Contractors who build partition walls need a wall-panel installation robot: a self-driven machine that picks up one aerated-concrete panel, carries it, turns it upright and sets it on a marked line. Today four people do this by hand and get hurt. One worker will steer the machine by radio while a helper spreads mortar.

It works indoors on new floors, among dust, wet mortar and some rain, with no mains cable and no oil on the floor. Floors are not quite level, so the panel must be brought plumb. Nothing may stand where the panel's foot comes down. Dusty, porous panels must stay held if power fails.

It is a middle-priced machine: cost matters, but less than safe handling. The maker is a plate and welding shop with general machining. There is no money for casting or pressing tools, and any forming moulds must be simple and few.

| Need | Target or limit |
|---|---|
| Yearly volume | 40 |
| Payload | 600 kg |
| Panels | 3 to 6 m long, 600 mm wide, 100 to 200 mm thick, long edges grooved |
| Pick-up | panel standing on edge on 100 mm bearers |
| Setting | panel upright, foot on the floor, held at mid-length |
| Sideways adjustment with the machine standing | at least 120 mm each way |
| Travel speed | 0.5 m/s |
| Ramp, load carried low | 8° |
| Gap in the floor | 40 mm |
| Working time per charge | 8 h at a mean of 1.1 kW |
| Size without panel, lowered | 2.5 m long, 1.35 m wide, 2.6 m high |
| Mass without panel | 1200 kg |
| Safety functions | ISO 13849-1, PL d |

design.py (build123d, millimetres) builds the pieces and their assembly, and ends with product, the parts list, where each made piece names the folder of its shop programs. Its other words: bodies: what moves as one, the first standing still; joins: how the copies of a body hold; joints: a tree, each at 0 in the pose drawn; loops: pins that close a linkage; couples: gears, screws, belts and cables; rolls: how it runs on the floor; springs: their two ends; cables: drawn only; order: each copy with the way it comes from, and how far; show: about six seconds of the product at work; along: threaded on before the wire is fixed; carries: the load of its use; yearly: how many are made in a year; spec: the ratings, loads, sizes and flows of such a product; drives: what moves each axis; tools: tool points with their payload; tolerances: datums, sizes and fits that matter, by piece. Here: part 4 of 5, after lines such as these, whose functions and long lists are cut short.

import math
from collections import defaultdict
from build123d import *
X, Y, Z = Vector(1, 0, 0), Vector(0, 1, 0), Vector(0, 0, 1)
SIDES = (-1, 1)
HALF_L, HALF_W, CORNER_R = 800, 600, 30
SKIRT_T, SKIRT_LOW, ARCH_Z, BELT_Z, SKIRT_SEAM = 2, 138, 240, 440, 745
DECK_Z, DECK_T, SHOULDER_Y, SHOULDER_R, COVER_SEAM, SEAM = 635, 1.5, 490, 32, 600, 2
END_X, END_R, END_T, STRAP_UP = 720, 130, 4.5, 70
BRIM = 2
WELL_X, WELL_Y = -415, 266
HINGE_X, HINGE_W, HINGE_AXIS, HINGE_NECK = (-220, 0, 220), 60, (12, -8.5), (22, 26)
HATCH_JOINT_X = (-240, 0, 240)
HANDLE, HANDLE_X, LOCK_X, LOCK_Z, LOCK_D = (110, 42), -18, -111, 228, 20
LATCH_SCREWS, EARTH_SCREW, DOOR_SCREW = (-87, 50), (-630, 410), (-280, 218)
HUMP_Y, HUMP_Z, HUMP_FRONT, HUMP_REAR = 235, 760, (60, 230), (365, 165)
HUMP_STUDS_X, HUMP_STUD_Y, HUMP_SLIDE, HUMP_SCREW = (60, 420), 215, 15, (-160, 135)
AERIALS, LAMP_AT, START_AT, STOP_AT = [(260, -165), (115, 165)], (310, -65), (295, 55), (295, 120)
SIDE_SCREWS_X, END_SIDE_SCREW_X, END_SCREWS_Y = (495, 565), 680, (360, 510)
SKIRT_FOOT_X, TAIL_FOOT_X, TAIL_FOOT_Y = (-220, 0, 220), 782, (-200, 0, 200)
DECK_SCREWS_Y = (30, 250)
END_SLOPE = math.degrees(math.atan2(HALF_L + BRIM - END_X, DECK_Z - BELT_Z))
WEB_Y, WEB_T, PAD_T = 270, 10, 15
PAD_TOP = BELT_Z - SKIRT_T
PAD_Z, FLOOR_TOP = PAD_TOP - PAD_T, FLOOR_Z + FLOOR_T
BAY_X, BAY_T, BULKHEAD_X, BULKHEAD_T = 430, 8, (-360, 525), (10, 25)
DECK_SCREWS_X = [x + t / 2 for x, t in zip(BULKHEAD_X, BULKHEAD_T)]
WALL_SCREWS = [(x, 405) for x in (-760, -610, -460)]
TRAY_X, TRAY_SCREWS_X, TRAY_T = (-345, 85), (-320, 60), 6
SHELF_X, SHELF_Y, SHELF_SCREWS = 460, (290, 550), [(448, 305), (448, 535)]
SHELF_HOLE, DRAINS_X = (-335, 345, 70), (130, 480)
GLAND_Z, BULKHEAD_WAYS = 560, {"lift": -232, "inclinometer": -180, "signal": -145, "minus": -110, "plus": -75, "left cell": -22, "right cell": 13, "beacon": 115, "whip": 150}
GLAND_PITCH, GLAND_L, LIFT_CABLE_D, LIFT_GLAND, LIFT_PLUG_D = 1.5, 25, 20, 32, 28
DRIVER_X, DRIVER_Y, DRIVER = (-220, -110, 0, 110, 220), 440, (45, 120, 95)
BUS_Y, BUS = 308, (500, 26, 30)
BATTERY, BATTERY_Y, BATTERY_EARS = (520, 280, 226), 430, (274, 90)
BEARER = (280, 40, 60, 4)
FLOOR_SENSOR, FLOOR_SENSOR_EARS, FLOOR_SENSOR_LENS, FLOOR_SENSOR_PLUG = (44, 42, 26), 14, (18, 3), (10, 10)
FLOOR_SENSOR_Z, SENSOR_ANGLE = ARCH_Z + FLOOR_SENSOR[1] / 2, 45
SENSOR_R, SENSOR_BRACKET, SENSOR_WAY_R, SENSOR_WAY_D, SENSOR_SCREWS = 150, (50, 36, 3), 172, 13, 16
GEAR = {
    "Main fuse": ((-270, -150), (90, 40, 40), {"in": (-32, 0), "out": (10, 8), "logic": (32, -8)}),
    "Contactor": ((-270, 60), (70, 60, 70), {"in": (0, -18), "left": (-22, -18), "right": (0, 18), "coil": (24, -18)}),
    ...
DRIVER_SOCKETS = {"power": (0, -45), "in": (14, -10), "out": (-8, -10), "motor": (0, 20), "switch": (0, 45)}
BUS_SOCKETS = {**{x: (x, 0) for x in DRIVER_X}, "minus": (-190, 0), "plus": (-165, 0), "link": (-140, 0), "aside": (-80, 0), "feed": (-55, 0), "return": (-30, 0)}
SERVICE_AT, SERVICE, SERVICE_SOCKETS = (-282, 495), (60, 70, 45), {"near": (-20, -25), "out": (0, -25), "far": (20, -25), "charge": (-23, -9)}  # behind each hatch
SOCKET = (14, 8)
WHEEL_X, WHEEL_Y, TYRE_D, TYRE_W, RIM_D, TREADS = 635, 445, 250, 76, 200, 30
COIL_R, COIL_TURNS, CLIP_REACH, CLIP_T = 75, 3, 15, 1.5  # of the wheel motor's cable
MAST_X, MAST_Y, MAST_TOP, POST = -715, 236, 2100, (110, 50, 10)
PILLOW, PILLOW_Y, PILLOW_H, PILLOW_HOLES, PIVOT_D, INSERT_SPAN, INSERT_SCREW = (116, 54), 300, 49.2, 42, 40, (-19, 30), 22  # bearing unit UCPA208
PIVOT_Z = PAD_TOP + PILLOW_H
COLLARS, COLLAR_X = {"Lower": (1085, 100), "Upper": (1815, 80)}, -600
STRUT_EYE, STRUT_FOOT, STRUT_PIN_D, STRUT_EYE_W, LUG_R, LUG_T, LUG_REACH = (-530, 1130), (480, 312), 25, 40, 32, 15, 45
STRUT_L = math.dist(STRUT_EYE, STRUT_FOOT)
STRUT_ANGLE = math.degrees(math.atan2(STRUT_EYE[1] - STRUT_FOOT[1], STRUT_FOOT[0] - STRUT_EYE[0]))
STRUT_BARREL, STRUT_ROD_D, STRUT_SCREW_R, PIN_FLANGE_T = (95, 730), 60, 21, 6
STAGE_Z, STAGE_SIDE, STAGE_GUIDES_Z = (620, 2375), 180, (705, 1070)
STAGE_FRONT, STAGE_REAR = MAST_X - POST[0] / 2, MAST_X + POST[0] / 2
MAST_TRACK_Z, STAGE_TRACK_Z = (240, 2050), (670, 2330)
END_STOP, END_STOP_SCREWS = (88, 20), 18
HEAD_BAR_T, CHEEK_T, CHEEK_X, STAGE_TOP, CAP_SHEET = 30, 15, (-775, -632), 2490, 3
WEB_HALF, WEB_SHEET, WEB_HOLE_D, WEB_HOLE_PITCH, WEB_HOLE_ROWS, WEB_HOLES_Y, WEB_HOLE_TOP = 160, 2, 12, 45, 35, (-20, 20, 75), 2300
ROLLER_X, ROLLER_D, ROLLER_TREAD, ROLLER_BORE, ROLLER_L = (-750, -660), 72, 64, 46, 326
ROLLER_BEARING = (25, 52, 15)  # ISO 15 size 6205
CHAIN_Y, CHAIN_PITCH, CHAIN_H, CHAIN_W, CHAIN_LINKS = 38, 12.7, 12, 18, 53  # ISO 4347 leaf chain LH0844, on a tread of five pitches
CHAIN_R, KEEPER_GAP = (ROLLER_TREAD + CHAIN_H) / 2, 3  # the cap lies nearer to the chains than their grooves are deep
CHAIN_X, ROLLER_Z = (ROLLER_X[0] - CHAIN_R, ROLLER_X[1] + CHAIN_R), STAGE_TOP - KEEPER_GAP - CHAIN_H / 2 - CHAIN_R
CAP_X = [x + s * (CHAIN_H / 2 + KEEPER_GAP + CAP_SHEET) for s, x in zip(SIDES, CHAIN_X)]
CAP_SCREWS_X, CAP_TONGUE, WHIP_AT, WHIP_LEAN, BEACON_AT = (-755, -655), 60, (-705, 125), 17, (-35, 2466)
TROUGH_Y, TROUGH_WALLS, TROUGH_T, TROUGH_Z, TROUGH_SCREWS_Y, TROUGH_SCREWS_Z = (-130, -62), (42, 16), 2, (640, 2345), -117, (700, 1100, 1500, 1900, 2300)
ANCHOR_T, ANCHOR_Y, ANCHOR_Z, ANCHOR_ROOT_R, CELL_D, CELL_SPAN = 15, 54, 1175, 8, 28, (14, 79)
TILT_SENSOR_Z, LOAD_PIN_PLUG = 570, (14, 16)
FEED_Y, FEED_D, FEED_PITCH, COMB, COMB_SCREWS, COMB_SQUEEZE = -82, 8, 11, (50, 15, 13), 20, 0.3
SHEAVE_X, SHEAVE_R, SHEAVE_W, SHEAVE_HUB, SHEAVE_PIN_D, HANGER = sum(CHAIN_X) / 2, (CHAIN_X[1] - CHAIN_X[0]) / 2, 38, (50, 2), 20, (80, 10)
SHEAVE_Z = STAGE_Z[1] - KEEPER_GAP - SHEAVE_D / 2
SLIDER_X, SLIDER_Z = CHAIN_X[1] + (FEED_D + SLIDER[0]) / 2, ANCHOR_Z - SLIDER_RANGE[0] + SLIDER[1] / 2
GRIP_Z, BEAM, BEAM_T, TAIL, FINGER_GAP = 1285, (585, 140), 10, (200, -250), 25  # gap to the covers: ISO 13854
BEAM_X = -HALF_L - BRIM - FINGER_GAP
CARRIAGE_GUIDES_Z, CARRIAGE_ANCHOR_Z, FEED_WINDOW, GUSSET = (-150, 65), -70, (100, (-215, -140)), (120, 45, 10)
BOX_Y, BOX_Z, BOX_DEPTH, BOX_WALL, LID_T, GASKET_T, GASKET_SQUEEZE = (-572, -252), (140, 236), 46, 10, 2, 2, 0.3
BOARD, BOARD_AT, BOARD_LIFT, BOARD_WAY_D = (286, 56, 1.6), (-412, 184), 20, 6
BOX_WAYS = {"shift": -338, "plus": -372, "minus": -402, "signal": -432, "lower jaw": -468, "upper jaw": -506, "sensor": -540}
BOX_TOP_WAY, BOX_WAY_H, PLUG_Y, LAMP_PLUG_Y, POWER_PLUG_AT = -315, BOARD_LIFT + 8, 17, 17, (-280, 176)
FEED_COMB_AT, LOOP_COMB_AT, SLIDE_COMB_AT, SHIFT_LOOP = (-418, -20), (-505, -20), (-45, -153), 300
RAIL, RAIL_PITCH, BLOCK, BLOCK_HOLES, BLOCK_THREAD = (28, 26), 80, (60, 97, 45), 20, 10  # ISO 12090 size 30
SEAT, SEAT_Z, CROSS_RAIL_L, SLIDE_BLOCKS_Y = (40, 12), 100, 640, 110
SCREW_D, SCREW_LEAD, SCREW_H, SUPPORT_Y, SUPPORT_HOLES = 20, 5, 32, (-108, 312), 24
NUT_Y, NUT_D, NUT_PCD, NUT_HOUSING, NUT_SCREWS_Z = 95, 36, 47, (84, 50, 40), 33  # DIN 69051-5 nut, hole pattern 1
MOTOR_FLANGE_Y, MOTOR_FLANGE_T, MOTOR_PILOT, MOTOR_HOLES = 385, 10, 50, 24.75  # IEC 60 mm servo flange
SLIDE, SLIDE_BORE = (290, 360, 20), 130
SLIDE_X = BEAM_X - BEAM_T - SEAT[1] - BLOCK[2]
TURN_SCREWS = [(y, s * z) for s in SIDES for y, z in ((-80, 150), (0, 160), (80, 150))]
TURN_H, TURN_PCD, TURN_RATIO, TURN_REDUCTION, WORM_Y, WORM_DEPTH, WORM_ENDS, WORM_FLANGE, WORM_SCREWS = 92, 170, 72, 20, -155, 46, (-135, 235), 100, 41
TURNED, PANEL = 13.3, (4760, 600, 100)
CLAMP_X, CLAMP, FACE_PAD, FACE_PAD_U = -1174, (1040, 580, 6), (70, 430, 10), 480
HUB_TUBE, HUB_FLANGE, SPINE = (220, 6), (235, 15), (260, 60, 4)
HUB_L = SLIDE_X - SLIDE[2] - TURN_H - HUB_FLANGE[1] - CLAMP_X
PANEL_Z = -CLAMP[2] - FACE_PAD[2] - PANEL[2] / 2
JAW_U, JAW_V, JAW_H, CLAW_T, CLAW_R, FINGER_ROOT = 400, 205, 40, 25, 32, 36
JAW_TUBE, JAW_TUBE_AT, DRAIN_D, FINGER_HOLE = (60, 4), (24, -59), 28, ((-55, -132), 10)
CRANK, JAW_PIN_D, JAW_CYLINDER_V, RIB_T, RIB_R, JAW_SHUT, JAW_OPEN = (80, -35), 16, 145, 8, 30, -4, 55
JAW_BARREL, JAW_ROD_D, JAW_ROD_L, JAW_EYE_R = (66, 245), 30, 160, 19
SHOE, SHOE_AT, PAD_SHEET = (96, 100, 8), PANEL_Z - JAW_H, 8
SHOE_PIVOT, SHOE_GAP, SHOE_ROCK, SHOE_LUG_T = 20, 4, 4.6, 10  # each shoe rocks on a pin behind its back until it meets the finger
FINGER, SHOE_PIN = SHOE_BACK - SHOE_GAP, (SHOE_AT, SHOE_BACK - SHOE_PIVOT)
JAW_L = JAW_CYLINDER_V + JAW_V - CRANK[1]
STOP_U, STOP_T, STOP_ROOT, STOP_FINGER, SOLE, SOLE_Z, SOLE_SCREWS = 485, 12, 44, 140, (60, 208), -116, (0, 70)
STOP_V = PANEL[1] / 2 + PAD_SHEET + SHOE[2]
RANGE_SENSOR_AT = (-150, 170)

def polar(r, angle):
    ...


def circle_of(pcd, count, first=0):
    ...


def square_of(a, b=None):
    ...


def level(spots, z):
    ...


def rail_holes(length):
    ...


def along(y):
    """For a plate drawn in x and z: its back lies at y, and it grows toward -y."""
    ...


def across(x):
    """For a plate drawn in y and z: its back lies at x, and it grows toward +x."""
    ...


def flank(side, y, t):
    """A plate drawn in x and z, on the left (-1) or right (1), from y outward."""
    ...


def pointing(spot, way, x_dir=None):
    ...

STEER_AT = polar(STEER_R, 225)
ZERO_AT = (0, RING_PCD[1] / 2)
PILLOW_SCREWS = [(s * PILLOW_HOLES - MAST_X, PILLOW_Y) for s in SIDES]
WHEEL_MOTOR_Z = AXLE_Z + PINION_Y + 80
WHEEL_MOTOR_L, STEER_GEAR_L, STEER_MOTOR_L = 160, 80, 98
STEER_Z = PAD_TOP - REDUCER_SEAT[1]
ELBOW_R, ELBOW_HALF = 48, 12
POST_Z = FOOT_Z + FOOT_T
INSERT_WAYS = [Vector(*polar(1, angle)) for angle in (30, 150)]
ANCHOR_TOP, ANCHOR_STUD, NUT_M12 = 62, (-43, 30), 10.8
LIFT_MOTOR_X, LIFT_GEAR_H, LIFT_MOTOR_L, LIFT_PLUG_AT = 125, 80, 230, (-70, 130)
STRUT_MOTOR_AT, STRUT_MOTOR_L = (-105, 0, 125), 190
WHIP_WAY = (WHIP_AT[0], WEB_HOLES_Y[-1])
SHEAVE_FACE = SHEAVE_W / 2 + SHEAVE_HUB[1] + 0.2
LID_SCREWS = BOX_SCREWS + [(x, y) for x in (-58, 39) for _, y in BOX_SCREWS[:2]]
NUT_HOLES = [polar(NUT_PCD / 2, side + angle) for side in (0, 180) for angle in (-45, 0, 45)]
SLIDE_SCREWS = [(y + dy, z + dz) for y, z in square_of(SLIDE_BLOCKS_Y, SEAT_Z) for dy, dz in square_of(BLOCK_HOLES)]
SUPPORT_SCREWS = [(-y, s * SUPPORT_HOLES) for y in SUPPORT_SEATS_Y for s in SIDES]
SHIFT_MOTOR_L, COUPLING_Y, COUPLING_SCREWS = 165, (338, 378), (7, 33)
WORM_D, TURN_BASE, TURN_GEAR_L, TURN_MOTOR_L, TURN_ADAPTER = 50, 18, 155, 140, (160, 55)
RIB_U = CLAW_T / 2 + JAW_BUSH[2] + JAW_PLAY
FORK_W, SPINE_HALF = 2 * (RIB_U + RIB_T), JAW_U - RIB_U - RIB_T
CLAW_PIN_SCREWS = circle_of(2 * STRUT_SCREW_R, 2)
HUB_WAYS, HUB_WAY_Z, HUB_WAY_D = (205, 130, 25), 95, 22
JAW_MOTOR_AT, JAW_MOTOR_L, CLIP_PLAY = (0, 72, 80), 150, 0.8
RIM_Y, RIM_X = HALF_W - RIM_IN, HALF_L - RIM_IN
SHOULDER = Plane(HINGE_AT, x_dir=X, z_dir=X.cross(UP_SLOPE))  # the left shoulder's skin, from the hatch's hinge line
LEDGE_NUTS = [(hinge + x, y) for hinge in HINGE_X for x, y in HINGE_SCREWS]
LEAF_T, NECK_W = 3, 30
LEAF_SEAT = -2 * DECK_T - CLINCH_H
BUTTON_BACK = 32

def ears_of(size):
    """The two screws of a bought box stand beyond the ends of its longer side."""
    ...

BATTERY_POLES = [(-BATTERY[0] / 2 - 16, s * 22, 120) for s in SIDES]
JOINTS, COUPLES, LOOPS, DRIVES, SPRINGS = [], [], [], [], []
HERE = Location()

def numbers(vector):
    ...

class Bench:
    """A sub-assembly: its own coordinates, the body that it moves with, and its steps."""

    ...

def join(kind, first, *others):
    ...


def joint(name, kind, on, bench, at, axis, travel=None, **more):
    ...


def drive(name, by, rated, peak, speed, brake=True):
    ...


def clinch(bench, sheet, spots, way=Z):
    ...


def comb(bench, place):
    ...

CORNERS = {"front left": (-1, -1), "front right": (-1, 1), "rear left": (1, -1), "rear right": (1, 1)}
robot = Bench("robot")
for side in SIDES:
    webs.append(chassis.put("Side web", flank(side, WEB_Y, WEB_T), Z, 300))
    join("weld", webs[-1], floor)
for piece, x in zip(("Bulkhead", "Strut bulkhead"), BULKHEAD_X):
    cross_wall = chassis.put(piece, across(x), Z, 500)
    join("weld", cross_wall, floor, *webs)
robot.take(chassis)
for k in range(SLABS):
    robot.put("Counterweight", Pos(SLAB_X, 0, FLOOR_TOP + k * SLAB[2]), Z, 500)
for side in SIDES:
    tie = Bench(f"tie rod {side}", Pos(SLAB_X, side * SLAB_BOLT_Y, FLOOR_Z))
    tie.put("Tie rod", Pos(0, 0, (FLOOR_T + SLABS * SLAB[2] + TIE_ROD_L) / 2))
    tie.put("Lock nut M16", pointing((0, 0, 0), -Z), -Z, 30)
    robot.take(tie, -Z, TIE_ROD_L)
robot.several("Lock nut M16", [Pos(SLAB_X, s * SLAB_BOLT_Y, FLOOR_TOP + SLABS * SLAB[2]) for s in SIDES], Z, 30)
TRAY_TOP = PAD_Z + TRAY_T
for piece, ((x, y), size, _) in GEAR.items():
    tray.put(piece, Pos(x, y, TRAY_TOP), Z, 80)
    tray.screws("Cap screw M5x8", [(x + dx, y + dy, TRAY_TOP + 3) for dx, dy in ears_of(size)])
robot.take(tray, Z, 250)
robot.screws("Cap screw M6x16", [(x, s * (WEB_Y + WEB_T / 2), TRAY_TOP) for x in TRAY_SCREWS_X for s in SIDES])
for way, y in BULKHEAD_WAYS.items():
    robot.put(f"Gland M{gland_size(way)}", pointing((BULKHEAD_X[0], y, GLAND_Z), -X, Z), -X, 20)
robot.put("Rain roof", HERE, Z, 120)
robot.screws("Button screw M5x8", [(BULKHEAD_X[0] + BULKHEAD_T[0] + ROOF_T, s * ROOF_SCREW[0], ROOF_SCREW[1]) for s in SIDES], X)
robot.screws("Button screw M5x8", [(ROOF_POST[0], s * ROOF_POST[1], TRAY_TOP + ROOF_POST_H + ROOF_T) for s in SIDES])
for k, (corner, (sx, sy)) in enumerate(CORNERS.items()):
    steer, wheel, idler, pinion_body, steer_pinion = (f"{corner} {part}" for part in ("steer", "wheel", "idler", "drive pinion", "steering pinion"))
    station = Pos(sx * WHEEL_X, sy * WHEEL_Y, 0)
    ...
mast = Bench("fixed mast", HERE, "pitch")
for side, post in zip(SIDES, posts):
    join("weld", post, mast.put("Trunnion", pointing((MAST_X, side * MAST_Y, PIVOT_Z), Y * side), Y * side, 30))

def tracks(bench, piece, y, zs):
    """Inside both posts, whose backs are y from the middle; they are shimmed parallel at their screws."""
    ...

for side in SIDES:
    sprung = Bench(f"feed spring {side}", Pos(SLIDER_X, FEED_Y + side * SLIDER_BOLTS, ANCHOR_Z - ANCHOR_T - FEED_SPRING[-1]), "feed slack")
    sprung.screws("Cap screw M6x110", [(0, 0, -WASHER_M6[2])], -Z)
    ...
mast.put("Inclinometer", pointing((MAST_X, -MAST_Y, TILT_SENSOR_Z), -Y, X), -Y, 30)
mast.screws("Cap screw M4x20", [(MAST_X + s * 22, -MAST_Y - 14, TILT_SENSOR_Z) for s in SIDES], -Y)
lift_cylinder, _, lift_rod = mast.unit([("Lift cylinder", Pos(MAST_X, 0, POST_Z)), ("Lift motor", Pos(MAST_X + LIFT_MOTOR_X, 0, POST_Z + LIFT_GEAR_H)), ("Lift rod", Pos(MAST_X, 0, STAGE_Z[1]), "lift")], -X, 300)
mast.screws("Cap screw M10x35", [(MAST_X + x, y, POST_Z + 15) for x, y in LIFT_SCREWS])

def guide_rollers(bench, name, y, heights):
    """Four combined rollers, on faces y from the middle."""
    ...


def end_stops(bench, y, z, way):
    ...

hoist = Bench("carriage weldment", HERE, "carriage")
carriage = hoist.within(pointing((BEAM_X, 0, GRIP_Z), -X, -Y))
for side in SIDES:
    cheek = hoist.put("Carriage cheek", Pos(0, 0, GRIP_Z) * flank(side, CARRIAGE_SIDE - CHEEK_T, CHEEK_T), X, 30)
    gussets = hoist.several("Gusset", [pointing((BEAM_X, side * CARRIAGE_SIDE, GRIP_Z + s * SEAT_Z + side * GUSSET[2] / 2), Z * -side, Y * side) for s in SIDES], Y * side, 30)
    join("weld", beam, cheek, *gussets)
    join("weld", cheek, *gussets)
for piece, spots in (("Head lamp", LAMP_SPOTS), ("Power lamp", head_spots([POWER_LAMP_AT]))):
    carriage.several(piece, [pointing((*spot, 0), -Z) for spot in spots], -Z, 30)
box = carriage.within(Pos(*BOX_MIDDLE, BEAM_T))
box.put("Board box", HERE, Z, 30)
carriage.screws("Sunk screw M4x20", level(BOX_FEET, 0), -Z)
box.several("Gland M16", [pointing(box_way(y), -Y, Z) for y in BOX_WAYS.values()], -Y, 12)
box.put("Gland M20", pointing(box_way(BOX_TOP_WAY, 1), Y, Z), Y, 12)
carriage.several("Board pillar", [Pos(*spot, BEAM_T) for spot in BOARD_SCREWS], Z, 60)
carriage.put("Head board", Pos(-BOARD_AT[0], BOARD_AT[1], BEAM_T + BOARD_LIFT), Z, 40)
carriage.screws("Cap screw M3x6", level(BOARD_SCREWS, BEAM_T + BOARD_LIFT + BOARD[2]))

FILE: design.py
box.put("Board gasket", Pos(0, 0, BOX_DEPTH), Z, 20)
box.put("Board cover", Pos(0, 0, BOX_DEPTH + GASKET_T - GASKET_SQUEEZE), Z, 20)
box.screws("Button screw M4x10", level(LID_SCREWS, BOX_DEPTH + GASKET_T - GASKET_SQUEEZE + LID_T))

# Moving stage
stage = Bench("stage", HERE, "lift")
head_bar = stage.put("Head bar", Pos(MAST_X, 0, STAGE_Z[1]))
stage_posts = stage.several("Stage post", [Pos(MAST_X, s * STAGE_SIDE, STAGE_Z[0]) * Rot(0, 0, 90 + 90 * s) for s in SIDES], -Z, 50)
sheave = stage.within(pointing((SHEAVE_X, FEED_Y, SHEAVE_Z), Y, -X))
join("weld", head_bar, *stage_posts, sheave.put("Sheave hanger", Pos(0, 0, SHEAVE_FACE), -Y, 30))
join("weld", stage.put("Stage web", across(STAGE_REAR), X, 30), head_bar, *stage_posts)
join("weld", head_bar, *stage.several("Head cheek", [flank(s, STAGE_SIDE - CHEEK_T, CHEEK_T) for s in SIDES], Z, 30))
tracks(stage, "Stage track", STAGE_SIDE, STAGE_TRACK_Z)
stage.put("Web grommet", pointing((STAGE_REAR + WEB_SHEET, WHIP_WAY[1], WEB_HOLE_TOP), X), X, 20)
stage.put("Cable trough", Pos(STAGE_REAR + WEB_SHEET, 0, 0), X, 30)
stage.screws("Button screw M5x12", [(STAGE_REAR + WEB_SHEET + TROUGH_T, TROUGH_SCREWS_Y, z) for z in TROUGH_SCREWS_Z], X)
stage.several("Lock nut M5", [pointing((STAGE_REAR, TROUGH_SCREWS_Y, z), -X) for z in TROUGH_SCREWS_Z], -X, 15)
pinned = Bench("feed sheave", sheave.frame, "lift")
pinned.put("Sheave pin")
pinned.put("Feed sheave", HERE, Z, 60, "feed sheave")
stage.take(pinned, -X, 200)
sheave.screws("Sunk screw M8x25", [(0, 0, SHEAVE_FACE + HANGER[1])])
joint("feed sheave", "hinge", "lift", sheave, (0, 0, 0), Z)
guide_rollers(stage, "stage", STAGE_SIDE, STAGE_GUIDES_Z)
stage.take(hoist, -Z, 950)
end_stops(stage, STAGE_SIDE, STAGE_Z[0] + END_STOP[1] / 2, -Z)
mast.take(stage, Z, 1800)
end_stops(mast, MAST_Y, MAST_TOP - END_STOP[1] / 2, Z)
mast.screws("Sunk screw M12x50", [(MAST_X, 0, STAGE_Z[1] + HEAD_BAR_T)], Z, "lift")
for name, x in zip(("front roller", "rear roller"), ROLLER_X):
    roller = Bench(name, pointing((x, 0, ROLLER_Z), Y, X), name)
    drum = roller.put("Chain roller")
    for side in SIDES:
        seat = pointing((0, 0, side * (ROLLER_L / 2 - ROLLER_BEARING[2])), Z * side)
        join("press", drum, roller.unit([("Roller bearing inner", seat, "lift"), ("Roller bearing outer", seat)], Z * side, 30)[1])
    mast.take(roller, Z, 120)
    mast.several("Shim ring", [pointing((x, s * ROLLER_L / 2, ROLLER_Z), Y * s) for s in SIDES], Z, 80, "lift")  # picked to the welded width
    mast.put("Roller axle", roller.frame, -Y, 380, "lift")
    way = X if x > MAST_X else -X
    mast.screws("Set screw M6x12", [Vector(x, s * (STAGE_SIDE - CHEEK_T / 2), ROLLER_Z) + way * (ROLLER_BEARING[0] / 2 + 12) for s in SIDES], way, "lift")
    joint(name, "hinge", "lift", roller, (0, 0, 0), Z)  # the chains turn it as they run
cap = Bench("mast cap", HERE, "lift")
cap.put("Mast cap")
cap.put("Whip", Pos(*WHIP_AT, STAGE_TOP + CAP_SHEET), Z, 20)
cap.put("Nut M12x1", Pos(*WHIP_AT, STAGE_TOP - 4), -Z, 20)
cap.put("Beacon", pointing((CAP_X[1], *BEACON_AT), X, Y), X, 20)
cap.screws("Button screw M3x8", [(CAP_X[1] + 5, BEACON_AT[0] + s * 34, BEACON_AT[1]) for s in SIDES], X)
mast.take(cap, Z, 60)
mast.screws("Button screw M6x12", [(x, s * (STAGE_SIDE - CHEEK_T / 2), STAGE_TOP + CAP_SHEET) for x in CAP_SCREWS_X for s in SIDES], Z, "lift")
pillows = [mast.within(pointing((MAST_X, s * PILLOW_Y, PIVOT_Z), Y * s, X * -s)) for s in SIDES]
for pillow in pillows:
    pillow.unit([("Pillow block", HERE, "frame"), ("Pillow insert", HERE)], Z, 80)
    for way in INSERT_WAYS:  # tightened once the blocks are bolted down
        pillow.screws("Set screw M8x8", [way * (PIVOT_D / 2 - 0.02 + 8) + Z * INSERT_SCREW], way)
robot.take(mast, Z, 520)
robot.screws("Cap screw M14x35", [(-x, s * y, PAD_Z) for x, y in PILLOW_SCREWS for s in SIDES], -Z)

# Pitch strut
strut = Bench("strut", Pos(STRUT_FOOT[0], 0, STRUT_FOOT[1]) * Rot(0, STRUT_ANGLE - 90, 0), "strut swing")
pitch_cylinder, _, pitch_rod = robot.unit([("Pitch cylinder", strut.frame, "strut swing"), ("Pitch motor", strut.frame * Pos(STRUT_MOTOR_AT) * Rot(0, 0, 90), "strut swing"), ("Pitch rod", strut.frame * Pos(0, 0, STRUT_L), "strut stroke")], Z, 500)
for piece, (x, z), body in (("Load pin", STRUT_FOOT, "frame"), ("Strut pin", STRUT_EYE, "pitch")):
    pin = robot.within(pointing((x, -STRUT_EYE_W / 2 - 0.5 - LUG_T, z), -Y, X), body)
    pin.put(piece, HERE, Z, 80)
    pin.screws("Cap screw M6x20", level(circle_of(2 * STRUT_SCREW_R, 2), PIN_FLANGE_T))
LIFT_RANGE = (-445, 960)
# Moment limit: from the load pin and the strut's arm the stop relay has the moment about the trunnions. At 4.6 kN m it stops lifting, pitching forward and travel.
# So at full lift 600 kg may lean 1.4 degrees forward if the panel is 200 thick, and 660 kg 0.6; the full 5 degrees are for low or light panels.
# In every pose that is left, the robot's weight holds 1.5 times the tipping moment or more (1.9 with 600 kg x 100 upright),
# and it takes a fall of 6 % in the floor, 700 N at the grip or 70 J to tip it.
# The wheels run at 500 mm/s (250 J) only with the grip under 1500 and less than 3.5 kN m (280 J to tip), else at 150 mm/s (23 J),
# and at 50 mm/s while the mast leans forward: even brakes that close at once, on a loss of power, don't tip it.
joint("pitch", "hinge", "frame", robot, (MAST_X, 0, PIVOT_Z), Y, (-5, 30))
joint("strut swing", "hinge", "frame", strut, (0, 0, 0), Y, (-2, 4))
joint("strut stroke", "slide", "strut swing", strut, (0, 0, STRUT_BARREL[1]), Z, (-345, 55))
joint("lift", "slide", "pitch", robot, (MAST_X, 0, sum(STAGE_GUIDES_Z) / 2), Z, LIFT_RANGE)
joint("carriage", "slide", "lift", robot, (MAST_X, 0, GRIP_Z), Z, LIFT_RANGE)
LOOPS.append({"between": ["strut stroke", "pitch"], "at": [STRUT_EYE[0], 0, STRUT_EYE[1]], "axis": [0, 1, 0]})
COUPLES.append({"follows": "carriage", "drive": "lift", "ratio": 1, "cable": True})
# The pitch brake is a spring brake on the motor's shaft, 6000:1 to 6700:1 from the mast. Its 2.4 N m hold 14.4 kN m or more; 600 kg at full lift and 30 degrees back ask 9.5.
drive("pitch", (pitch_cylinder, pitch_rod), 12000, 15000, 2)  # 2.39 N m x 8 on a lead of 5, x 0.85: 20 kN, on an arm of 0.6 m; the driver limits the peak
drive("lift", (lift_cylinder, lift_rod), 20000, 30000, 50)  # 6.4 N m x 6 on a lead of 10, x 0.85; the driver limits the peak

# Cross slide
carriage.steps = robot.steps
for side in SIDES:
    rail = carriage.within(Pos(0, side * SEAT_Z, BEAM_T + SEAT[1]))
    rail.put("Cross rail", HERE, Z, 30)
    rail.screws("Cap screw M8x25", [(x, 0, RAIL[1] - 12) for x in rail_holes(CROSS_RAIL_L)])
    for x in (SLIDE_BLOCKS_Y, -SLIDE_BLOCKS_Y):
        rail.put("Guide block", Pos(x, 0, 0), -X, x + CROSS_RAIL_L / 2 + BLOCK[1], "shift")
spindle = Bench("shift screw set", carriage.frame * pointing((0, 0, BEAM_T + SCREW_H), -X, -Y), "shift screw")
nut_face = Pos(0, 0, NUT_Y + NUT_HOUSING[2] / 2)
ball_screw, ball_nut = spindle.unit([("Ball screw", HERE), ("Ball nut", nut_face, "shift")])
spindle.put("Nut housing", nut_face, -Z, 260, "shift")
spindle.screws("Cap screw M6x20", level(NUT_HOLES, NUT_Y + NUT_HOUSING[2] / 2 + 10), Z, "shift")
for piece, side, y in zip(("Screw support", "Motor bracket"), SIDES, SUPPORT_Y):
    spindle.put(piece, Pos(0, 0, y), Z * side, 70, "carriage")
spindle.put("Coupling", Pos(0, 0, COUPLING_Y[0]), Z, 70)
carriage.take(spindle, Z, 80)
carriage.screws("Cap screw M6x30", level(SUPPORT_SCREWS, BEAM_T + SCREW_H))
spindle.steps = robot.steps
motor_face = Pos(0, 0, MOTOR_FLANGE_Y + MOTOR_FLANGE_T)
shift_motor, shift_shaft = spindle.unit([("Shift motor", motor_face, "carriage"), ("Shift motor shaft", motor_face)], Z, 50)
spindle.screws("Set screw M5x10", [(0, d / 2 + 10, COUPLING_Y[0] + z) for d, z in zip((11.98, 13.98), COUPLING_SCREWS)], Y)
spindle.screws("Cap screw M5x16", level(square_of(MOTOR_HOLES), MOTOR_FLANGE_Y + MOTOR_FLANGE_T + 7), Z, "carriage")
slide = Bench("slide", pointing((SLIDE_X, 0, GRIP_Z), -X, -Y), "shift")
slide.put("Slide")
comb(slide, pointing((-SLIDE_COMB_AT[0], SLIDE_COMB_AT[1], 0), -Z, Y))
robot.take(slide, -X, 40)
slide.steps = robot.steps
slide.screws("Cap screw M8x20", level(SLIDE_SCREWS, SLIDE[2] - 9))
slide.screws("Cap screw M8x25", [(-NUT_Y, s * NUT_SCREWS_Z, SLIDE[2] - 9) for s in SIDES])  # tightened last, with the nut run up to the motor bracket
joint("shift", "slide", "carriage", slide, (0, 0, 0), -X, (-150, 150))
joint("shift screw", "hinge", "carriage", spindle, (0, 0, 0), Z)
COUPLES.append({"follows": "shift screw", "drive": "shift", "ratio": -360 / SCREW_LEAD, "between": [ball_screw, ball_nut], "unit": True})
drive("shift", (shift_motor, shift_shaft), 1400, 2500, 30)  # 1.27 N m on a lead of 5, x 0.9; the driver limits the peak

# Rotary drive
slide.frame *= Pos(0, 0, SLIDE[2])
worm = slide.within(pointing((-WORM_Y, 0, WORM_DEPTH), Y, X))
_, slewing_ring, slewing_worm, _ = slide.unit([("Slewing housing", HERE), ("Slewing ring", Rot(0, 0, -TURNED), "rotate"), ("Slewing worm", pointing((-WORM_Y, 0, WORM_DEPTH), Y, X), "worm"),
                                               ("Worm encoder", pointing((-WORM_Y, WORM_ENDS[0], WORM_DEPTH), -Y, X))], Z, 40)
slide.screws("Cap screw M12x35", level(TURN_SCREWS, TURN_BASE))
flange = Pos(0, 0, WORM_ENDS[1])
turn_reducer, _, turn_output = worm.unit([("Turn reducer", flange), ("Turn motor", flange * Pos(0, 0, TURN_GEAR_L) * Rot(0, 0, 90)), ("Turn output", flange, "worm")], Z, 60)
worm.several("Cap screw M8x20", [Pos(*spot, WORM_ENDS[1] + 10) for spot in square_of(WORM_SCREWS)], Z, 320)
joint("rotate", "hinge", "shift", slide, (0, 0, TURN_H), -Z, (-95 - TURNED, 95 - TURNED), after={"lift": 700})
joint("worm", "hinge", "shift", worm, (0, 0, 0), Z)
COUPLES.append({"follows": "worm", "drive": "rotate", "ratio": TURN_RATIO, "between": [slewing_worm, slewing_ring], "unit": True})
drive("rotate", (turn_reducer, turn_output), 1300, 3000, 10)  # 2.39 N m x 20 x 72 x 0.38

# Clamp
clamp = Bench("clamp", Pos(CLAMP_X, 0, GRIP_Z) * Rot(TURNED, 0, 0) * across(0), "rotate")
clamp_plate = clamp.put("Clamp plate", Pos(0, 0, -CLAMP[2]))
hub = clamp.put("Hub tube", HERE, Z, 30)
spine = clamp.put("Spine", HERE, Z, HUB_L + 5)
join("weld", hub, clamp_plate, spine, clamp.put("Hub flange", Pos(0, 0, HUB_L), Z, 30))
for turn in (HERE, Rot(0, 0, 180)):
    ribs = clamp.several("Jaw rib", [turn * across(-JAW_U + s * (RIB_U + RIB_T / 2) - RIB_T / 2) for s in SIDES], Z, 80)
    join("weld", clamp_plate, *ribs)
    join("weld", spine, ribs[1])

join("weld", clamp_plate, spine, *clamp.several("Edge stop", [across(s * STOP_U - STOP_T / 2) for s in SIDES], Z, 160))
for way in (Vector(*polar(1, angle)) for angle in HUB_WAYS):
    clamp.put("Grommet", pointing(way * (HUB_TUBE[0] / 2) + Z * HUB_WAY_Z, way), way, 20)
for name, turn in (("lower jaw", HERE), ("upper jaw", Rot(0, 0, 180))):
    jaw = Bench(name, clamp.frame * turn * pointing((0, -JAW_V, JAW_H), -X, Z), name)
    tube = jaw.put("Jaw tube", Pos(*JAW_TUBE_AT, 0))
    claws = [jaw.put(piece, Pos(0, 0, side * JAW_U - CLAW_T / 2), Z * side, 30) for piece, side in zip(("Claw", "Driven claw"), SIDES)]
    join("weld", tube, *claws)
    joint(name, "hinge", "rotate", jaw, (0, 0, 0), Z, (JAW_SHUT, JAW_OPEN))
    for label, side, holder in zip(("first", "second"), SIDES, claws):
        for out in (Z, -Z):
            join("press", holder, jaw.put("Jaw bush", pointing(Z * (side * JAW_U) + out * (CLAW_T / 2), -out, X), out, 20))
        body, sole = f"{name} {label} shoe", pointing((0, SHOE_PIVOT, 0), Y, X)
        rocker = Bench(body, jaw.frame * Pos(*SHOE_PIN, side * JAW_U), body)
        shoe = rocker.put("Shoe", sole)
        join("weld", shoe, *rocker.several("Shoe lug", [Pos(0, 0, s * (FORK_W - SHOE_LUG_T) / 2 - SHOE_LUG_T / 2) for s in SIDES], -Y, 30))
        join("glue", shoe, rocker.put("Shoe pad", sole * Pos(0, 0, SHOE[2]), Y, 30))
        jaw.take(rocker, Y, 45)
        rocker.steps, seat = jaw.steps, pointing((0, 0, side * FORK_W / 2), Z * side, Y)
        join("snap", rocker.put("Jaw pin", seat, Z * side, 60), rocker.put("E-clip", seat * Pos(0, 0, -FORK_W - CLIP_PLAY - 1.4), -Y, 30))
        joint(body, "hinge", name, rocker, (0, 0, 0), Z, (-SHOE_ROCK, SHOE_ROCK), after={name: JAW_OPEN}, holds_by="load")
    side_of = clamp.within(turn)
    side_of.take(jaw, -Y, 150)
    for side in SIDES:
        pin = Bench("claw pin", jaw.frame * pointing((0, 0, side * SPINE_HALF), Z * -side, X), "rotate")
        pin.steps = clamp.steps
        pin.put("Claw pin", HERE, Z, FORK_W + 10)
        pin.screws("Cap screw M6x12", level(CLAW_PIN_SCREWS, PIN_FLANGE_T))
    cylinder = side_of.within(pointing((-JAW_U, JAW_CYLINDER_V, JAW_H + CRANK[0]), -Y, -Z), f"{name} swing")
    jaw_cylinder, _, jaw_rod = cylinder.unit([("Jaw cylinder", HERE), ("Jaw motor", Pos(JAW_MOTOR_AT) * Rot(0, 0, 90)), ("Jaw rod", Pos(0, 0, JAW_L), f"{name} stroke")], -X, 80)
    for z, body in ((0, "rotate"), (JAW_L, f"{name} stroke")):
        seat = pointing((0, -FORK_W / 2, z), -Y, X)
        jaw_pin = cylinder.put("Jaw pin", seat, -Y, 60, body)
        join("snap", jaw_pin, cylinder.put("E-clip", seat * Pos(0, 0, -FORK_W - CLIP_PLAY - 1.4), -X, 30, body))
    joint(f"{name} swing", "hinge", "rotate", cylinder, (0, 0, 0), Y, (-3, 3))
    joint(f"{name} stroke", "slide", f"{name} swing", cylinder, (0, 0, JAW_BARREL[1]), Z, (-84, 8))
    LOOPS.append({"between": [f"{name} stroke", name], "at": cylinder.point(0, 0, JAW_L), "axis": cylinder.way(Y)})
    # The jaw shuts until its force sensor reads 2.5 times the panel's weight on the edge (5 kN at least), which holds twice that weight at a friction of 0.4;
    # it shuts further as the load cells take up more than was set, and the screw then locks. With 600 kg that is 20 kN in the cylinder and 15 kN on the edge.
    # The shoes rock to lie on both sides of the edge's groove: 1.05 MPa, and 1.45 under a level panel, on concrete that crushes at 3.5.
    # A level panel's weight then brings the lower cylinder to 28 kN at most, of the 32 that it holds.
    drive(name, (jaw_cylinder, jaw_rod), 1600, 2560, 4.5)  # 1.27 N m x 40 on a lead of 5, x 0.315: 20 kN, on an arm of 80
clamp.put("Range sensor", Pos(*RANGE_SENSOR_AT, 0), Z, 20)
clamp.put("Nut M18x1", Pos(*RANGE_SENSOR_AT, 0), Z, 60)
for side in SIDES:
    under = pointing((side * STOP_U, STOP_V, SOLE_Z), -Y, Z)
    stop_sole = clamp.put("Stop sole", under, -Y, 20)
    clamp.screws("Sunk screw M6x16", [(side * STOP_U, STOP_V - SHOE[2], SOLE_Z + z) for z in SOLE_SCREWS], -Y)
    join("glue", stop_sole, clamp.put("Stop pad", under * Pos(0, 0, SHOE[2]), -Y, 20))
join("glue", clamp_plate, *clamp.several("Face pad", [Pos(s * FACE_PAD_U, 0, -CLAMP[2] - FACE_PAD[2]) for s in SIDES], -Z, 30))
robot.take(clamp, -X, 100)
clamp.steps = robot.steps
clamp.screws("Cap screw M12x35", level(circle_of(TURN_PCD, 8, 22.5), HUB_L), -Z)

# Batteries and electrics
BATTERY_Z, SHELF_TOP = FLOOR_TOP + BEARER[2], PAD_TOP + TRAY_T
for side in SIDES:
    robot.put("Battery", Pos(0, side * BATTERY_Y, BATTERY_Z), Y * side, 320)
    robot.screws("Cap screw M6x10", [(x, side * BATTERY_Y + y, BATTERY_Z + 4) for x, y in square_of(*BATTERY_EARS)])
    shelf = Bench(f"shelf {side}")
    shelf.put("Driver shelf", pointing((0, 0, PAD_TOP if side > 0 else SHELF_TOP), Z * side, X))
    shelf.put("Shelf grommet", Pos(SHELF_HOLE[0], side * SHELF_HOLE[1], SHELF_TOP), Z, 20)
    robot.take(shelf, Z, 200)
    robot.several("Cable clip", [Pos(s * SHELF_SCREWS[1][0], side * SHELF_SCREWS[1][1], SHELF_TOP) * Rot(0, 0, 90 - 90 * side) for s in SIDES], Z, 20)
    robot.screws("Cap screw M6x16", [(s * x, side * y, SHELF_TOP + k * CLIP_T) for k, (x, y) in enumerate(SHELF_SCREWS) for s in SIDES])
    boxes = [("Lift driver" if (x, side) == (0, -1) else "Servo driver", DRIVER, x, DRIVER_Y) for x in DRIVER_X]
    for piece, size, x, y in [*boxes, ("Bus block", BUS, 0, BUS_Y), ("Main switch" if side < 0 else "Charge socket", SERVICE, *SERVICE_AT)]:
        robot.put(piece, Pos(x, side * y, SHELF_TOP) * Rot(0, 0, 180 * (side < 0 and size != BUS)), Z, 120)
        robot.screws("Cap screw M5x8", [(x + dx, side * y + dy, SHELF_TOP + 3) for dx, dy in ears_of(size)])
    robot.put("Well wall", flank(side, WEB_Y - DECK_T, DECK_T), Z, 260)
    robot.screws("Button screw M6x12", [(x, side * (WEB_Y - DECK_T), z) for x, z in WALL_SCREWS], Y * -side)


# Covers
def earth_stud(bench, x, z):
    bench.screws("Button screw M5x12", [(x, -HALF_W, z)], -Y)
    bench.put("Lock nut M5", pointing((x, SKIRT_T - HALF_W, z), Y), Y, 15)


for name, side in zip(("Left", "Right"), SIDES):
    half_turn = Rot(0, 0, 90 + 90 * side)
    skirt = Bench(f"{name} skirt".lower(), half_turn)
    join("weld", skirt.put("Side skirt"), skirt.put("Hatch sill", along(2 * SKIRT_T - HALF_W), Y, 60))  # spot welds
    earth_stud(skirt, *EARTH_SCREW)
    robot.take(skirt, Y * side, 80)
    robot.screws("Button screw M5x8", [(x, side * RIM_Y, SKIRT_LOW) for x in SKIRT_FOOT_X], -Z)
    robot.put(f"{name} front skirt", HERE, -X, 90)
robot.put("Rear skirt", HERE, X, 90)
robot.screws("Button screw M5x8", [(TAIL_FOOT_X, y, SKIRT_LOW) for y in TAIL_FOOT_Y], -Z)
for name, side in zip(("Left", "Right"), SIDES):
    body, cam_body, half_turn = f"{name} hatch".lower(), f"{name} latch".lower(), Rot(0, 0, 90 + 90 * side)
    hatch = Bench(body, half_turn, body)
    hatch_top = hatch.put("Hatch top")
    clinch(hatch, hatch_top, [(x, -RIM_Y, BELT_Z + DECK_T) for x in HATCH_JOINT_X])
    shoulder = hatch.within(SHOULDER.location)
    hinges = [shoulder.unit([("Fixed leaf", Pos(x, 0, 0), "frame"), ("Moving leaf", Pos(x, 0, 0))], -Z, 40) for x in HINGE_X]
    join("weld", hatch_top, *[moving for _, moving in hinges])  # TIG tacks from inside
    deck = Bench(f"{name} deck".lower())
    sheet = deck.put(f"{name} deck")
    clinch(deck, sheet, [(s * x, side * RIM_Y, BELT_Z + DECK_T) for x in SIDE_SCREWS_X for s in SIDES])
    clinch(deck, sheet, [(HUMP_SCREW[0], side * HUMP_SCREW[1], DECK_Z - DECK_T)], -Z)
    join("press", sheet, *deck.several("Keyhole stud", [Pos(x, side * HUMP_STUD_Y, DECK_Z) for x in HUMP_STUDS_X], -Z, 10))
    nutted = Bench(f"{name} ledge".lower(), shoulder.frame * Pos(0, 0, -2 * DECK_T))
    ledge = nutted.put("Hatch ledge")
    clinch(nutted, ledge, level(LEDGE_NUTS, 0), -Z)
    shoulder.steps = deck.steps
    shoulder.take(nutted, -Z, 40)
    join("weld", sheet, ledge)  # spot welds through sealer, every 40 and on both sides of each nut
    join("glue", ledge, shoulder.put("Hatch seal", Pos(0, 0, -DECK_T), Z, 30, "frame"))
    shoulder.take(hatch, [Y * -32, Z * 60])
    shoulder.screws("Button screw M6x8", level(LEDGE_NUTS, LEAF_SEAT - LEAF_T), -Z, "frame")
    hatch.steps = deck.steps
    hatch.put("Hatch door", HERE, -Z, 30)
    hatch.screws("Button screw M6x8", [(x, -RIM_Y, BELT_Z - SKIRT_T) for x in HATCH_JOINT_X], -Z)
    lock = pointing((LOCK_X, SKIRT_T - HALF_W, LOCK_Z), -Y, X)
    latch, cam = hatch.unit([("Latch", lock), ("Latch cam", lock, cam_body)], Y, 30)
    hatch.screws("Button screw M4x6", [(x, -HALF_W, LOCK_Z) for x in LATCH_SCREWS], -Y)
    earth_stud(hatch, *DOOR_SCREW)
    robot.take(deck, [Z * 25, Y * (620 * side)])
    robot.screws("Cap screw M6x25", [(s * x, side * RIM_Y, PAD_Z) for x in SIDE_SCREWS_X for s in SIDES], -Z)
    robot.screws("Button screw M6x12", [(x, side * y, DECK_Z) for x in DECK_SCREWS_X for y in DECK_SCREWS_Y])
    joint(cam_body, "hinge", body, hatch, (LOCK_X, -HALF_W, LOCK_Z), Y, (0, 90), holds_by=[latch, cam])
    joint(body, "hinge", "frame", shoulder, (0, *HINGE_AXIS), -X, (0, 100), after={cam_body: 90}, holds_by=hinges[0])  # all three hinges hold, with three times the hatch's moment
COVER_TABS = [("Side tab", END_SIDE_SCREW_X, RIM_Y, Y)] + [("End tab", RIM_X, y, X) for y in END_SCREWS_Y]


def corner_cover(side, turn):
    piece = "Left front cover" if side > 0 else "Right front cover"
    end = Bench(f"{piece} {turn}".lower(), Rot(0, 0, turn))
    shell = end.put(piece)
    for k, (tab, x, y, way) in enumerate(COVER_TABS):
        nutted = Bench(f"{end.name} tab {k}", end.frame * pointing((x, side * y, BELT_Z), Z, (way.X, side * way.Y, 0)))
        plate = nutted.put(tab)
        clinch(nutted, plate, [(0, 0, DECK_T)])
        end.take(nutted, -Z, 60)
        join("glue", shell, plate)
    return end, shell


rear = Bench("rear end")
middle = rear.put("Rear cover")
up_end = Vector(0, 0, 1).rotate(Axis.Y, -END_SLOPE)
inward = up_end.cross(Y)
for side in SIDES:
    strap = rear.put("Seam strap", pointing(Vector(HALF_L + BRIM, side * WELL_Y, BELT_Z) + up_end * STRAP_UP + inward * END_T, inward, up_end), inward, 30)
    end, shell = corner_cover(side, 0)
    rear.take(end, Y * side, 60)
    join("glue", strap, middle, shell)
    robot.take(corner_cover(side, 180)[0], Z, 220)
robot.take(rear, Z, 220)
robot.screws("Cap screw M6x25", [(sx * x, sy * y, PAD_Z) for sx, sy in CORNERS.values() for _, x, y, _ in COVER_TABS], -Z)
hump = Bench("hump")
hump_top = hump.put("Hump top")
for name, side in zip(("Left", "Right"), SIDES):
    join("weld", hump_top, hump.put(f"{name} hump side", HERE, Y * side, 120))  # TIG, ground flush
for piece, spots, nut, height in (("Signal lamp", [LAMP_AT], "Nut M22x1", 6), ("Start button", [START_AT], "Nut M22x1", 6), ("Stop button", [STOP_AT], "Nut M22x1", 6), ("Aerial", AERIALS, "Nut M12x1", 4)):
    hump.several(piece, [Pos(*spot, HUMP_Z) for spot in spots], Z, 40)
    hump.several(nut, [Pos(*spot, HUMP_Z - DECK_T - height) for spot in spots], -Z, 140)
robot.take(hump, [X * -HUMP_SLIDE, Z * 300])
robot.screws("Button screw M6x8", [(HUMP_SCREW[0], s * HUMP_SCREW[1], DECK_Z + DECK_T) for s in SIDES])
clamp.put("Panel", Pos(0, 0, PANEL_Z), -Z, 240)  # the work, which the jaws take up last


# ---------------------------------------------------------------- cables
#
# 48 V, 200 A: two batteries in parallel, each with a 150 A fuse inside > main switch, lockable, behind the left hatch, at "run" > main fuse > contactor
#   > left and right bus block (35 mm2); minus goes straight to the blocks, which are linked.
#   Each block feeds five drivers through 25 A fuses and 2.5 mm2 (the lift: 40 A, 6 mm2), the right one also the shunt regulator (58 V), the left one the head (80 A, 10 mm2).
# Charging, to 56.8 V: socket (50 A fuse, 10 mm2) > main switch at "charge" > batteries; its minus goes to the right block. The switch joins the batteries either to the robot
#   or to the socket, and at "off" to neither: a charger never feeds the robot. While a plug bridges the socket's pilot contacts, the stop relay keeps the contactor open.
# 24 V, 15 A: fuse block (10 A) > converter > controller and stop relay; the controller feeds lamp, start button and beacon, the stop relay its sensors and the safety receiver.
# The stop relay is a two-channel safety controller (PL d, ISO 13849-1), and takes nothing on trust from the vehicle controller, whose commands it only passes on. It reads itself:
#   stop button, safety receiver (the radio operator's stop, enabling and release keys; a lost link is a stop), both load cells, load pin, inclinometer, four floor sensors,
#   the socket's pilot, and by safe CAN the height of the lift and the speed of each wheel from their safety encoders.
# Stop: its own two chains (safe CAN, two channels of safe torque off) run to the ten drivers, and the signal cable to the head's four. Each ramps down (category 1, IEC 60204-1);
#   after 1.5 s, or at once if a ramp or a safely limited speed is overrun, it drops torque off and the contactor, and all brakes close. The jaws' screws lock themselves.
# Limits: over 660 kg at the grip or 4.6 kN m at the trunnions it stops lifting and pitching forward; when either chain goes slack it stops lowering.
#   At 4.6 kN m it also stops travel, until the mast leans back or the load comes down.
# Release: the jaws' drivers can always shut, but open only while both OPEN lines are live. The stop relay makes them so only when the load cells have read the head alone
#   (within 40 kg: the panel stands on the floor) for a second, the wheels stand, and the operator holds both release keys.
# Slab edges: the floor sensor at each corner sees the floor to 580 or more beyond its wheel, on both outer sides and across the wheel's track;
#   from 500 mm/s the robot stands within 425. A drop of over 60 stops all travel toward it, whichever way the wheels point.
# Four wheel motors (16 A, 48 A peak), four steering motors (9 A), pitch (16 A): one cable each with power, brake and encoder, to its own driver;
#   those of the wheel motors are spiral cables round the steering axis, which open and close by an eighth.
#   The lift motor (45 A, 67 A peak, 24 A from the bus) has a hybrid cable of 20 mm with phases of 10 mm2, through an M32 gland.
#   The zero switch of each wheel goes to its steering driver; the cylinders' end switches share their motor's cable.
# Head: plus, minus and a signal cable (CAN, two lines of safe torque off, two OPEN lines) run from a sprung clamp over the sheave to the head board.
#   That fuses the turn motor (16 A, 37 A peak; 40 A, 6 mm2), the shift motor and both jaw motors (9 A each, 16 A peak; 15 A slow to blow, 1.5 mm2),
#   which carry their own drivers and brake outputs, and the range sensor.
#   It lights one lamp for the feed and one for each motor's branch. The worm's encoder goes to the turn motor's driver; each jaw's force sensor to its own.

CABLES, RUBBER, RED, GREY = [], "black rubber", "#b3261e rubber", "#77797d rubber"


def lead(d, *corners, finish=RUBBER, bend=3.5):
    """A cable along corners, each rounded to so many diameters or to a fourth number; a body's name among them holds for those that follow."""
    body, points = "frame", []
    for corner in corners:
        if isinstance(corner, str):
            body = corner
        else:
            x, y, z, *radius = corner
            points.append((body, Vector(x, y, z), radius[0] if radius else bend * d))
    ways = [(b[1] - a[1]).normalized() for a, b in zip(points, points[1:])]
    through_points = [(*points[0][:2], ways[0])]
    for (body, here, radius), come, go in zip(points[1:], ways, ways[1:]):
        reach = radius * math.tan(math.radians(come.get_angle(go)) / 2)
        through_points += [(body, here - come * reach, come), (body, here + go * reach, go)]
    through_points.append((*points[-1][:2], ways[-1]))
    kept = [b for a, b in zip([None] + through_points, through_points) if a is None or (b[1] - a[1]).length > 0.5]
    CABLES.append({"d": d, "finish": finish, "through": [[body, numbers(spot), numbers(way)] for body, spot, way in kept]})


def over(spot, z):
    return Vector(spot.X, spot.Y, z)


def arch(d, start, end, z, *by, finish=RUBBER):
    """Up from one socket, along at the height z, and down into another."""
    lead(d, start, over(start, z), *level(by, z), over(end, z), end, finish=finish)


def on_tray(piece, socket):
    (x, y), size, spots = GEAR[piece]
    return Vector(x + spots[socket][0], y + spots[socket][1], TRAY_TOP + size[2] + SOCKET[1])


def on_driver(x, side, socket):
    dx, dy = DRIVER_SOCKETS[socket]
    return Vector(x + side * dx, side * (DRIVER_Y + dy), SHELF_TOP + DRIVER[2] + SOCKET[1])


def on_bus(side, socket):
    return Vector(BUS_SOCKETS[socket][0], side * BUS_Y, SHELF_TOP + BUS[2] + SOCKET[1])


def on_service(side, socket):
    dx, dy = SERVICE_SOCKETS[socket]
    return Vector(SERVICE_AT[0] + side * dx, side * (SERVICE_AT[1] + dy), SHELF_TOP + SERVICE[2] + SOCKET[1])


def to_tray(piece, socket, z):
    return over(on_tray(piece, socket), z), on_tray(piece, socket)


def in_by_gland(way):
    """From the mast's well through the bulkhead."""
    return ["frame", *[(BULKHEAD_X[0] + x, BULKHEAD_WAYS[way], GLAND_Z) for x in (-70, 50)]]


def out_by_gland(way):
    return [*in_by_gland(way)[:0:-1]]


# Supply
POWER_LANE, CAN_LANE, MOTOR_LANE = 580, 568, 601
for side, name, socket, high in zip(SIDES, ("left", "right"), ("near", "far"), (555, 585)):
    x, dy, z = BATTERY_POLES[1]
    for out, hole, end, lane, finish in ((-dy, -12, on_service(-1, socket), high, RED), (dy, 12, on_bus(side, "minus"), 520, RUBBER)):
        pole, way = Vector(x, side * (BATTERY_Y + out), BATTERY_Z + z), Vector(SHELF_HOLE[0] - hole, side * (SHELF_HOLE[1] + hole), 395)
        lead(10, pole, (way.X, pole.Y, pole.Z), way, over(way, lane), over(end, lane), end, finish=finish)
    arch(10, on_tray("Contactor", name), on_bus(side, "plus"), 574, finish=RED)
arch(10, on_service(-1, "out"), on_tray("Main fuse", "in"), 535, finish=RED)
arch(10, on_tray("Main fuse", "out"), on_tray("Contactor", "in"), 544, finish=RED)
arch(10, on_bus(-1, "link"), on_bus(1, "link"), 568)
arch(4, on_tray("Main fuse", "logic"), on_tray("Converter", "plus"), 495, finish=RED)
start, end = on_service(1, "near"), on_service(-1, "charge")
lead(6, start, over(start, 585), (-232, 420, 585), (-232, -380, 585), (-246, -440, 552), over(end, 552), end, finish=RED)
arch(4, on_service(1, "out"), on_tray("Stop relay", "pilot"), 560, (-275, 260), finish=GREY)
arch(6, on_service(1, "far"), on_bus(1, "return"), 548, (-250, 362), (-60, 362))
arch(4, on_bus(-1, "aside"), on_tray("Converter", "minus"), 505)
arch(8, on_bus(1, "aside"), on_tray("Shunt regulator", "bus"), 530)
arch(5, on_tray("Converter", "relay"), on_tray("Stop relay", "supply"), 518)
arch(5, on_tray("Converter", "controller"), on_tray("Controller", "supply"), 512)
arch(5, on_tray("Stop relay", "coil"), on_tray("Contactor", "coil"), 533)
arch(5, on_tray("Stop relay", "controller"), on_tray("Controller", "relay"), 518)
arch(5, on_tray("Safety receiver", "relay"), on_tray("Stop relay", "receiver"), 516, finish=GREY)

# Drivers and their motors
for side, name in zip(SIDES, ("left", "right")):
    for x in DRIVER_X:
        thick = (x, side) == (0, -1)  # the lift
        arch(8 + 2 * thick, on_bus(side, x), on_driver(x, side, "power"), POWER_LANE + 4 * thick)
    rearward, forward = ("in", "out")[::side]
    end = on_driver(DRIVER_X[-1], side, rearward)
    lead(6, *to_tray("Stop relay", name, 540)[::-1], (40, side * 222, 540), (150, side * 250, 530), (DRIVER_X[-1] + 45, side * 330, CAN_LANE), over(end, CAN_LANE), end, finish=GREY, bend=3.2)
    for x, before in zip(DRIVER_X, DRIVER_X[1:]):
        arch(6, on_driver(before, side, forward), on_driver(x, side, rearward), CAN_LANE, finish=GREY)
for corner, (sx, sy) in CORNERS.items():
    end, plug, clip = on_driver(sx * DRIVER_X[-1], sy, "motor"), WHEEL_MOTOR_Z + WHEEL_MOTOR_L - 15, SHELF_TOP + 7
    round_axis = lambda inward, out, *rest: (sx * (WHEEL_X - inward), sy * (WHEEL_Y + out), *rest)
    quarters = [(1, -1), (-1, -1), (-1, 1), (1, 1)] * COIL_TURNS
    coil = [round_axis(a * COIL_R, b * COIL_R, plug - (plug - clip - 9) * (k + 1) / (len(quarters) - 1), COIL_R) for k, (a, b) in enumerate(quarters[:-1])]
    lead(10, f"{corner} steer", round_axis(ELBOW_HALF, ELBOW_R, plug), round_axis(COIL_R, ELBOW_R, plug, ELBOW_R), *coil[:5], "frame", *coil[5:],
         round_axis(150, COIL_R, clip), round_axis(240, COIL_R, clip), (sx * 330, end.Y, MOTOR_LANE), over(end, MOTOR_LANE), end)
    start = on_driver(sx * DRIVER_X[-2], sy, "motor")
    end = Vector(sx * (WHEEL_X + STEER_AT[0] - 38), sy * (WHEEL_Y + STEER_AT[1]), STEER_Z + STEER_GEAR_L + STEER_MOTOR_L - 15)
    lead(8, start, over(start, end.Z), (sx * 200, end.Y, end.Z), end)
    start, end = Vector(sx * WHEEL_X, sy * (WHEEL_Y + ZERO_AT[1]), PAD_TOP + 30), on_driver(sx * DRIVER_X[-2], sy, "switch")
    lead(4, start, over(start, 495), (sx * 400, end.Y, CAN_LANE), over(end, CAN_LANE), end, finish=GREY)
    (x, y), end = polar(SENSOR_WAY_R, SENSOR_ANGLE), on_tray("Stop relay", corner)
    start = Vector(round_axis(-x, y, ARCH_Z + FLOOR_SENSOR[1] + FLOOR_SENSOR_PLUG[1]))
    lane = [(sx * a, sy * b, 456) for a, b in ((740, 380), (635, 345), (600, 284), (440, 284))]
    lead(4, start, over(start, 456), *lane, (sx * 340, sy * 280, 500), (end.X + sx * 40, sy * 262, 500), (end.X, sy * 240, 514), over(end, 514), end, finish=GREY)
start, end = on_driver(0, -1, "motor"), Vector(MAST_X + LIFT_MOTOR_X, LIFT_PLUG_AT[0], POST_Z + LIFT_GEAR_H + LIFT_PLUG_AT[1])
y, x = BULKHEAD_WAYS["lift"], BULKHEAD_X[0]
lead(LIFT_CABLE_D, start, over(start, 614), (-70, -290, 614), (-215, -275, 614), (x + 45, y, GLAND_Z), (x - 95, y, GLAND_Z), (x - 95, y, 325), "pitch", (end.X, y + 20, end.Z), end, bend=3.1)
start, end = Vector(STRUT_FOOT[0], -STRUT_EYE_W / 2 - 0.5 - LUG_T - PIN_FLANGE_T - LOAD_PIN_PLUG[1], STRUT_FOOT[1]), on_tray("Stop relay", "load pin")
lead(5, start, (start.X, -150, start.Z), (130, -150, 500), (-45, -150, 500), (-55, -40, 532), over(end, 532), end, finish=GREY)
start, end = on_driver(0, 1, "motor"), Vector(strut.point(STRUT_MOTOR_AT[0], 48, STRUT_MOTOR_AT[2] + STRUT_MOTOR_L - 15))
lead(10, start, over(start, MOTOR_LANE), (120, 245, MOTOR_LANE), (end.X, 190, 520), "strut swing", end + Y * 120, end)

# Hump
for spot, end, lane, by in ((LAMP_AT, on_tray("Controller", "lamp"), 525, -64), (START_AT, on_tray("Controller", "start"), 525, 64), (STOP_AT, on_tray("Stop relay", "stop"), 531, 135)):
    start = Vector(*spot, HUMP_Z - BUTTON_BACK)
    lead(5, start, over(start, 660), (250, by, lane + 70), (130, by, lane), *[(end.X, by, lane)] * (by != end.Y), over(end, lane), end, finish=GREY)
for spot, piece in zip(AERIALS, ("Controller", "Safety receiver")):
    lead(3, (*spot, HUMP_Z - 14), (*spot, 530), *to_tray(piece, "aerial", 530))

# Mast
y = -MAST_Y - 7
lead(4, "pitch", (MAST_X + 29, y, TILT_SENSOR_Z), (-620, y, TILT_SENSOR_Z), (-520, -180, 470), *in_by_gland("inclinometer"), (-230, -150, 514), *to_tray("Stop relay", "inclinometer", 514), finish=GREY)
for name, side in zip(("left cell", "right cell"), SIDES):
    x, y, z = CHAIN_X[1], side * 4, ANCHOR_Z + 45
    lead(4, "pitch", (x, side * (CHAIN_Y - CELL_D / 2), z), (x, y, z), (x, y, 600), (-530, BULKHEAD_WAYS[name], 510), *in_by_gland(name), *to_tray("Stop relay", name, 548), finish=GREY)
WEB_LANE, LOOP_LOW = STAGE_REAR + WEB_SHEET + 12, 560
beacon, whip = Vector(CAP_X[1] + 2.5, BEACON_AT[0] + 25, BEACON_AT[1] - 19), Vector(*WHIP_AT, STAGE_TOP - 8)
for socket, y, turn, top in (("beacon", WHIP_WAY[1] + 15, 0, [beacon, beacon - Z * 30, (WEB_LANE, beacon.Y, STAGE_Z[1]), (WEB_LANE, WHIP_WAY[1] + 15, WEB_HOLE_TOP + 30)]),
                             ("whip", WHIP_WAY[1], 10, [whip, whip - Z * 20, (*WHIP_WAY, ROLLER_Z - 18), (*WHIP_WAY, WEB_HOLE_TOP), (WEB_LANE, WHIP_WAY[1], WEB_HOLE_TOP)])):
    lead(4, "lift", *top, (WEB_LANE, y, 1100), "pitch", (WEB_LANE, y, LOOP_LOW - turn), (WEB_LANE, 160 + turn, LOOP_LOW - turn), (WEB_LANE, 160 + turn, 1070),
         (COLLAR_X - 6, 160 + turn, 1070), (COLLAR_X - 6, 160 + turn, 560), (-520, BULKHEAD_WAYS[socket], 470), *in_by_gland(socket), (-200, 120 + turn, 522), *to_tray("Controller", socket, 522), bend=3)
for side in SIDES:
    y, top = side * CHAIN_Y, ROLLER_Z + CHAIN_R
    lead(CHAIN_H, "pitch", (CHAIN_X[1], y, ANCHOR_Z + CELL_SPAN[1] + ANCHOR_TOP + CHAIN_PITCH * (CHAIN_LINKS - 1) + CHAIN_H / 2), "lift", (CHAIN_X[1], y, top, CHAIN_R), (CHAIN_X[0], y, top, CHAIN_R),
         "carriage", (CHAIN_X[0], y, GRIP_Z + CARRIAGE_ANCHOR_Z + ANCHOR_TOP + CHAIN_PITCH + CHAIN_H / 2), finish="blackened steel")

# Head
BEAM_FACE = BEAM_X - BEAM_T
WAY_X, COMB_X, SLIDE_BACK = BEAM_FACE - BOX_WAY_H, BEAM_FACE - FEED_D / 2, SLIDE_X + FEED_D / 2


def on_board(y, z):
    return Vector(WAY_X, y, GRIP_Z + BOARD_AT[1] + z)

def to_box(way, comb_at, k):
    """Up through a comb on the carriage and a gland, to the board."""
    y, z, end = comb_at[0] + k * FEED_PITCH, GRIP_Z + comb_at[1], on_board(BOX_WAYS[way], -PLUG_Y)
    return [(COMB_X, y, z - 25), (COMB_X, y, z + 25), over(end, GRIP_Z + BOX_Z[0] - GLAND_L - 20), end]


for k, way, start, by in ((1, "plus", on_bus(-1, "feed"), (-110, -160, 534)), (0, "minus", on_bus(-1, "return"), (-60, -240, 520)),
                          (-1, "signal", on_tray("Stop relay", "head"), (-190, -165, 562))):
    y, top, low = FEED_Y + k * FEED_PITCH, SHEAVE_Z + SHEAVE_R, GRIP_Z + sum(FEED_WINDOW[1]) / 2 + k * FEED_PITCH
    lead(FEED_D, start, over(start, by[2]), by, *out_by_gland(way), "pitch", (-520, y - 15, 440, 60), (CHAIN_X[1], y, 540, 60), (CHAIN_X[1], y, 1000), "feed slack", (CHAIN_X[1], y, SLIDER_Z),
         "lift", (CHAIN_X[1], y, top, SHEAVE_R), (CHAIN_X[0], y, top, SHEAVE_R), "carriage", (CHAIN_X[0], y, GRIP_Z + CARRIAGE_ANCHOR_Z), (CHAIN_X[0], y, low), (WAY_X, y, low),
         (WAY_X, FEED_COMB_AT[0] + k * FEED_PITCH, low), *to_box(way, FEED_COMB_AT, k), bend=3.2)
start, x = on_board(BOX_WAYS["shift"], -PLUG_Y), BEAM_FACE - 8
end = Vector(BEAM_FACE - SCREW_H, MOTOR_FLANGE_Y + MOTOR_FLANGE_T + SHIFT_MOTOR_L - 20, GRIP_Z - 38)
lead(8, "carriage", start, over(start, GRIP_Z + 95), (x, start.Y, GRIP_Z + 40), (x, start.Y, GRIP_Z - 56), (x, 400, GRIP_Z - 56), (end.X, 460, GRIP_Z - 100), over(end, GRIP_Z - 100), end)
start, end = on_board(BOX_TOP_WAY, PLUG_Y), Vector(worm.point(0, 48, WORM_ENDS[1] + TURN_GEAR_L + TURN_MOTOR_L - 15))
lead(12, "carriage", start, over(start, 1610), (WAY_X, -10, 1660, 60), "shift", (WAY_X, -10, end.Z, 60), (WAY_X, end.Y, end.Z), end, finish=GREY)
low, top, out = WORM_ENDS[0] - 21, WORM_ENDS[1] + TURN_GEAR_L + 20, TURN_ADAPTER[0] / 2 + 6
lead(5, "shift", *(worm.point(x, 0, z) for x, z in ((40, low), (out, low), (out, top), (48, top))))
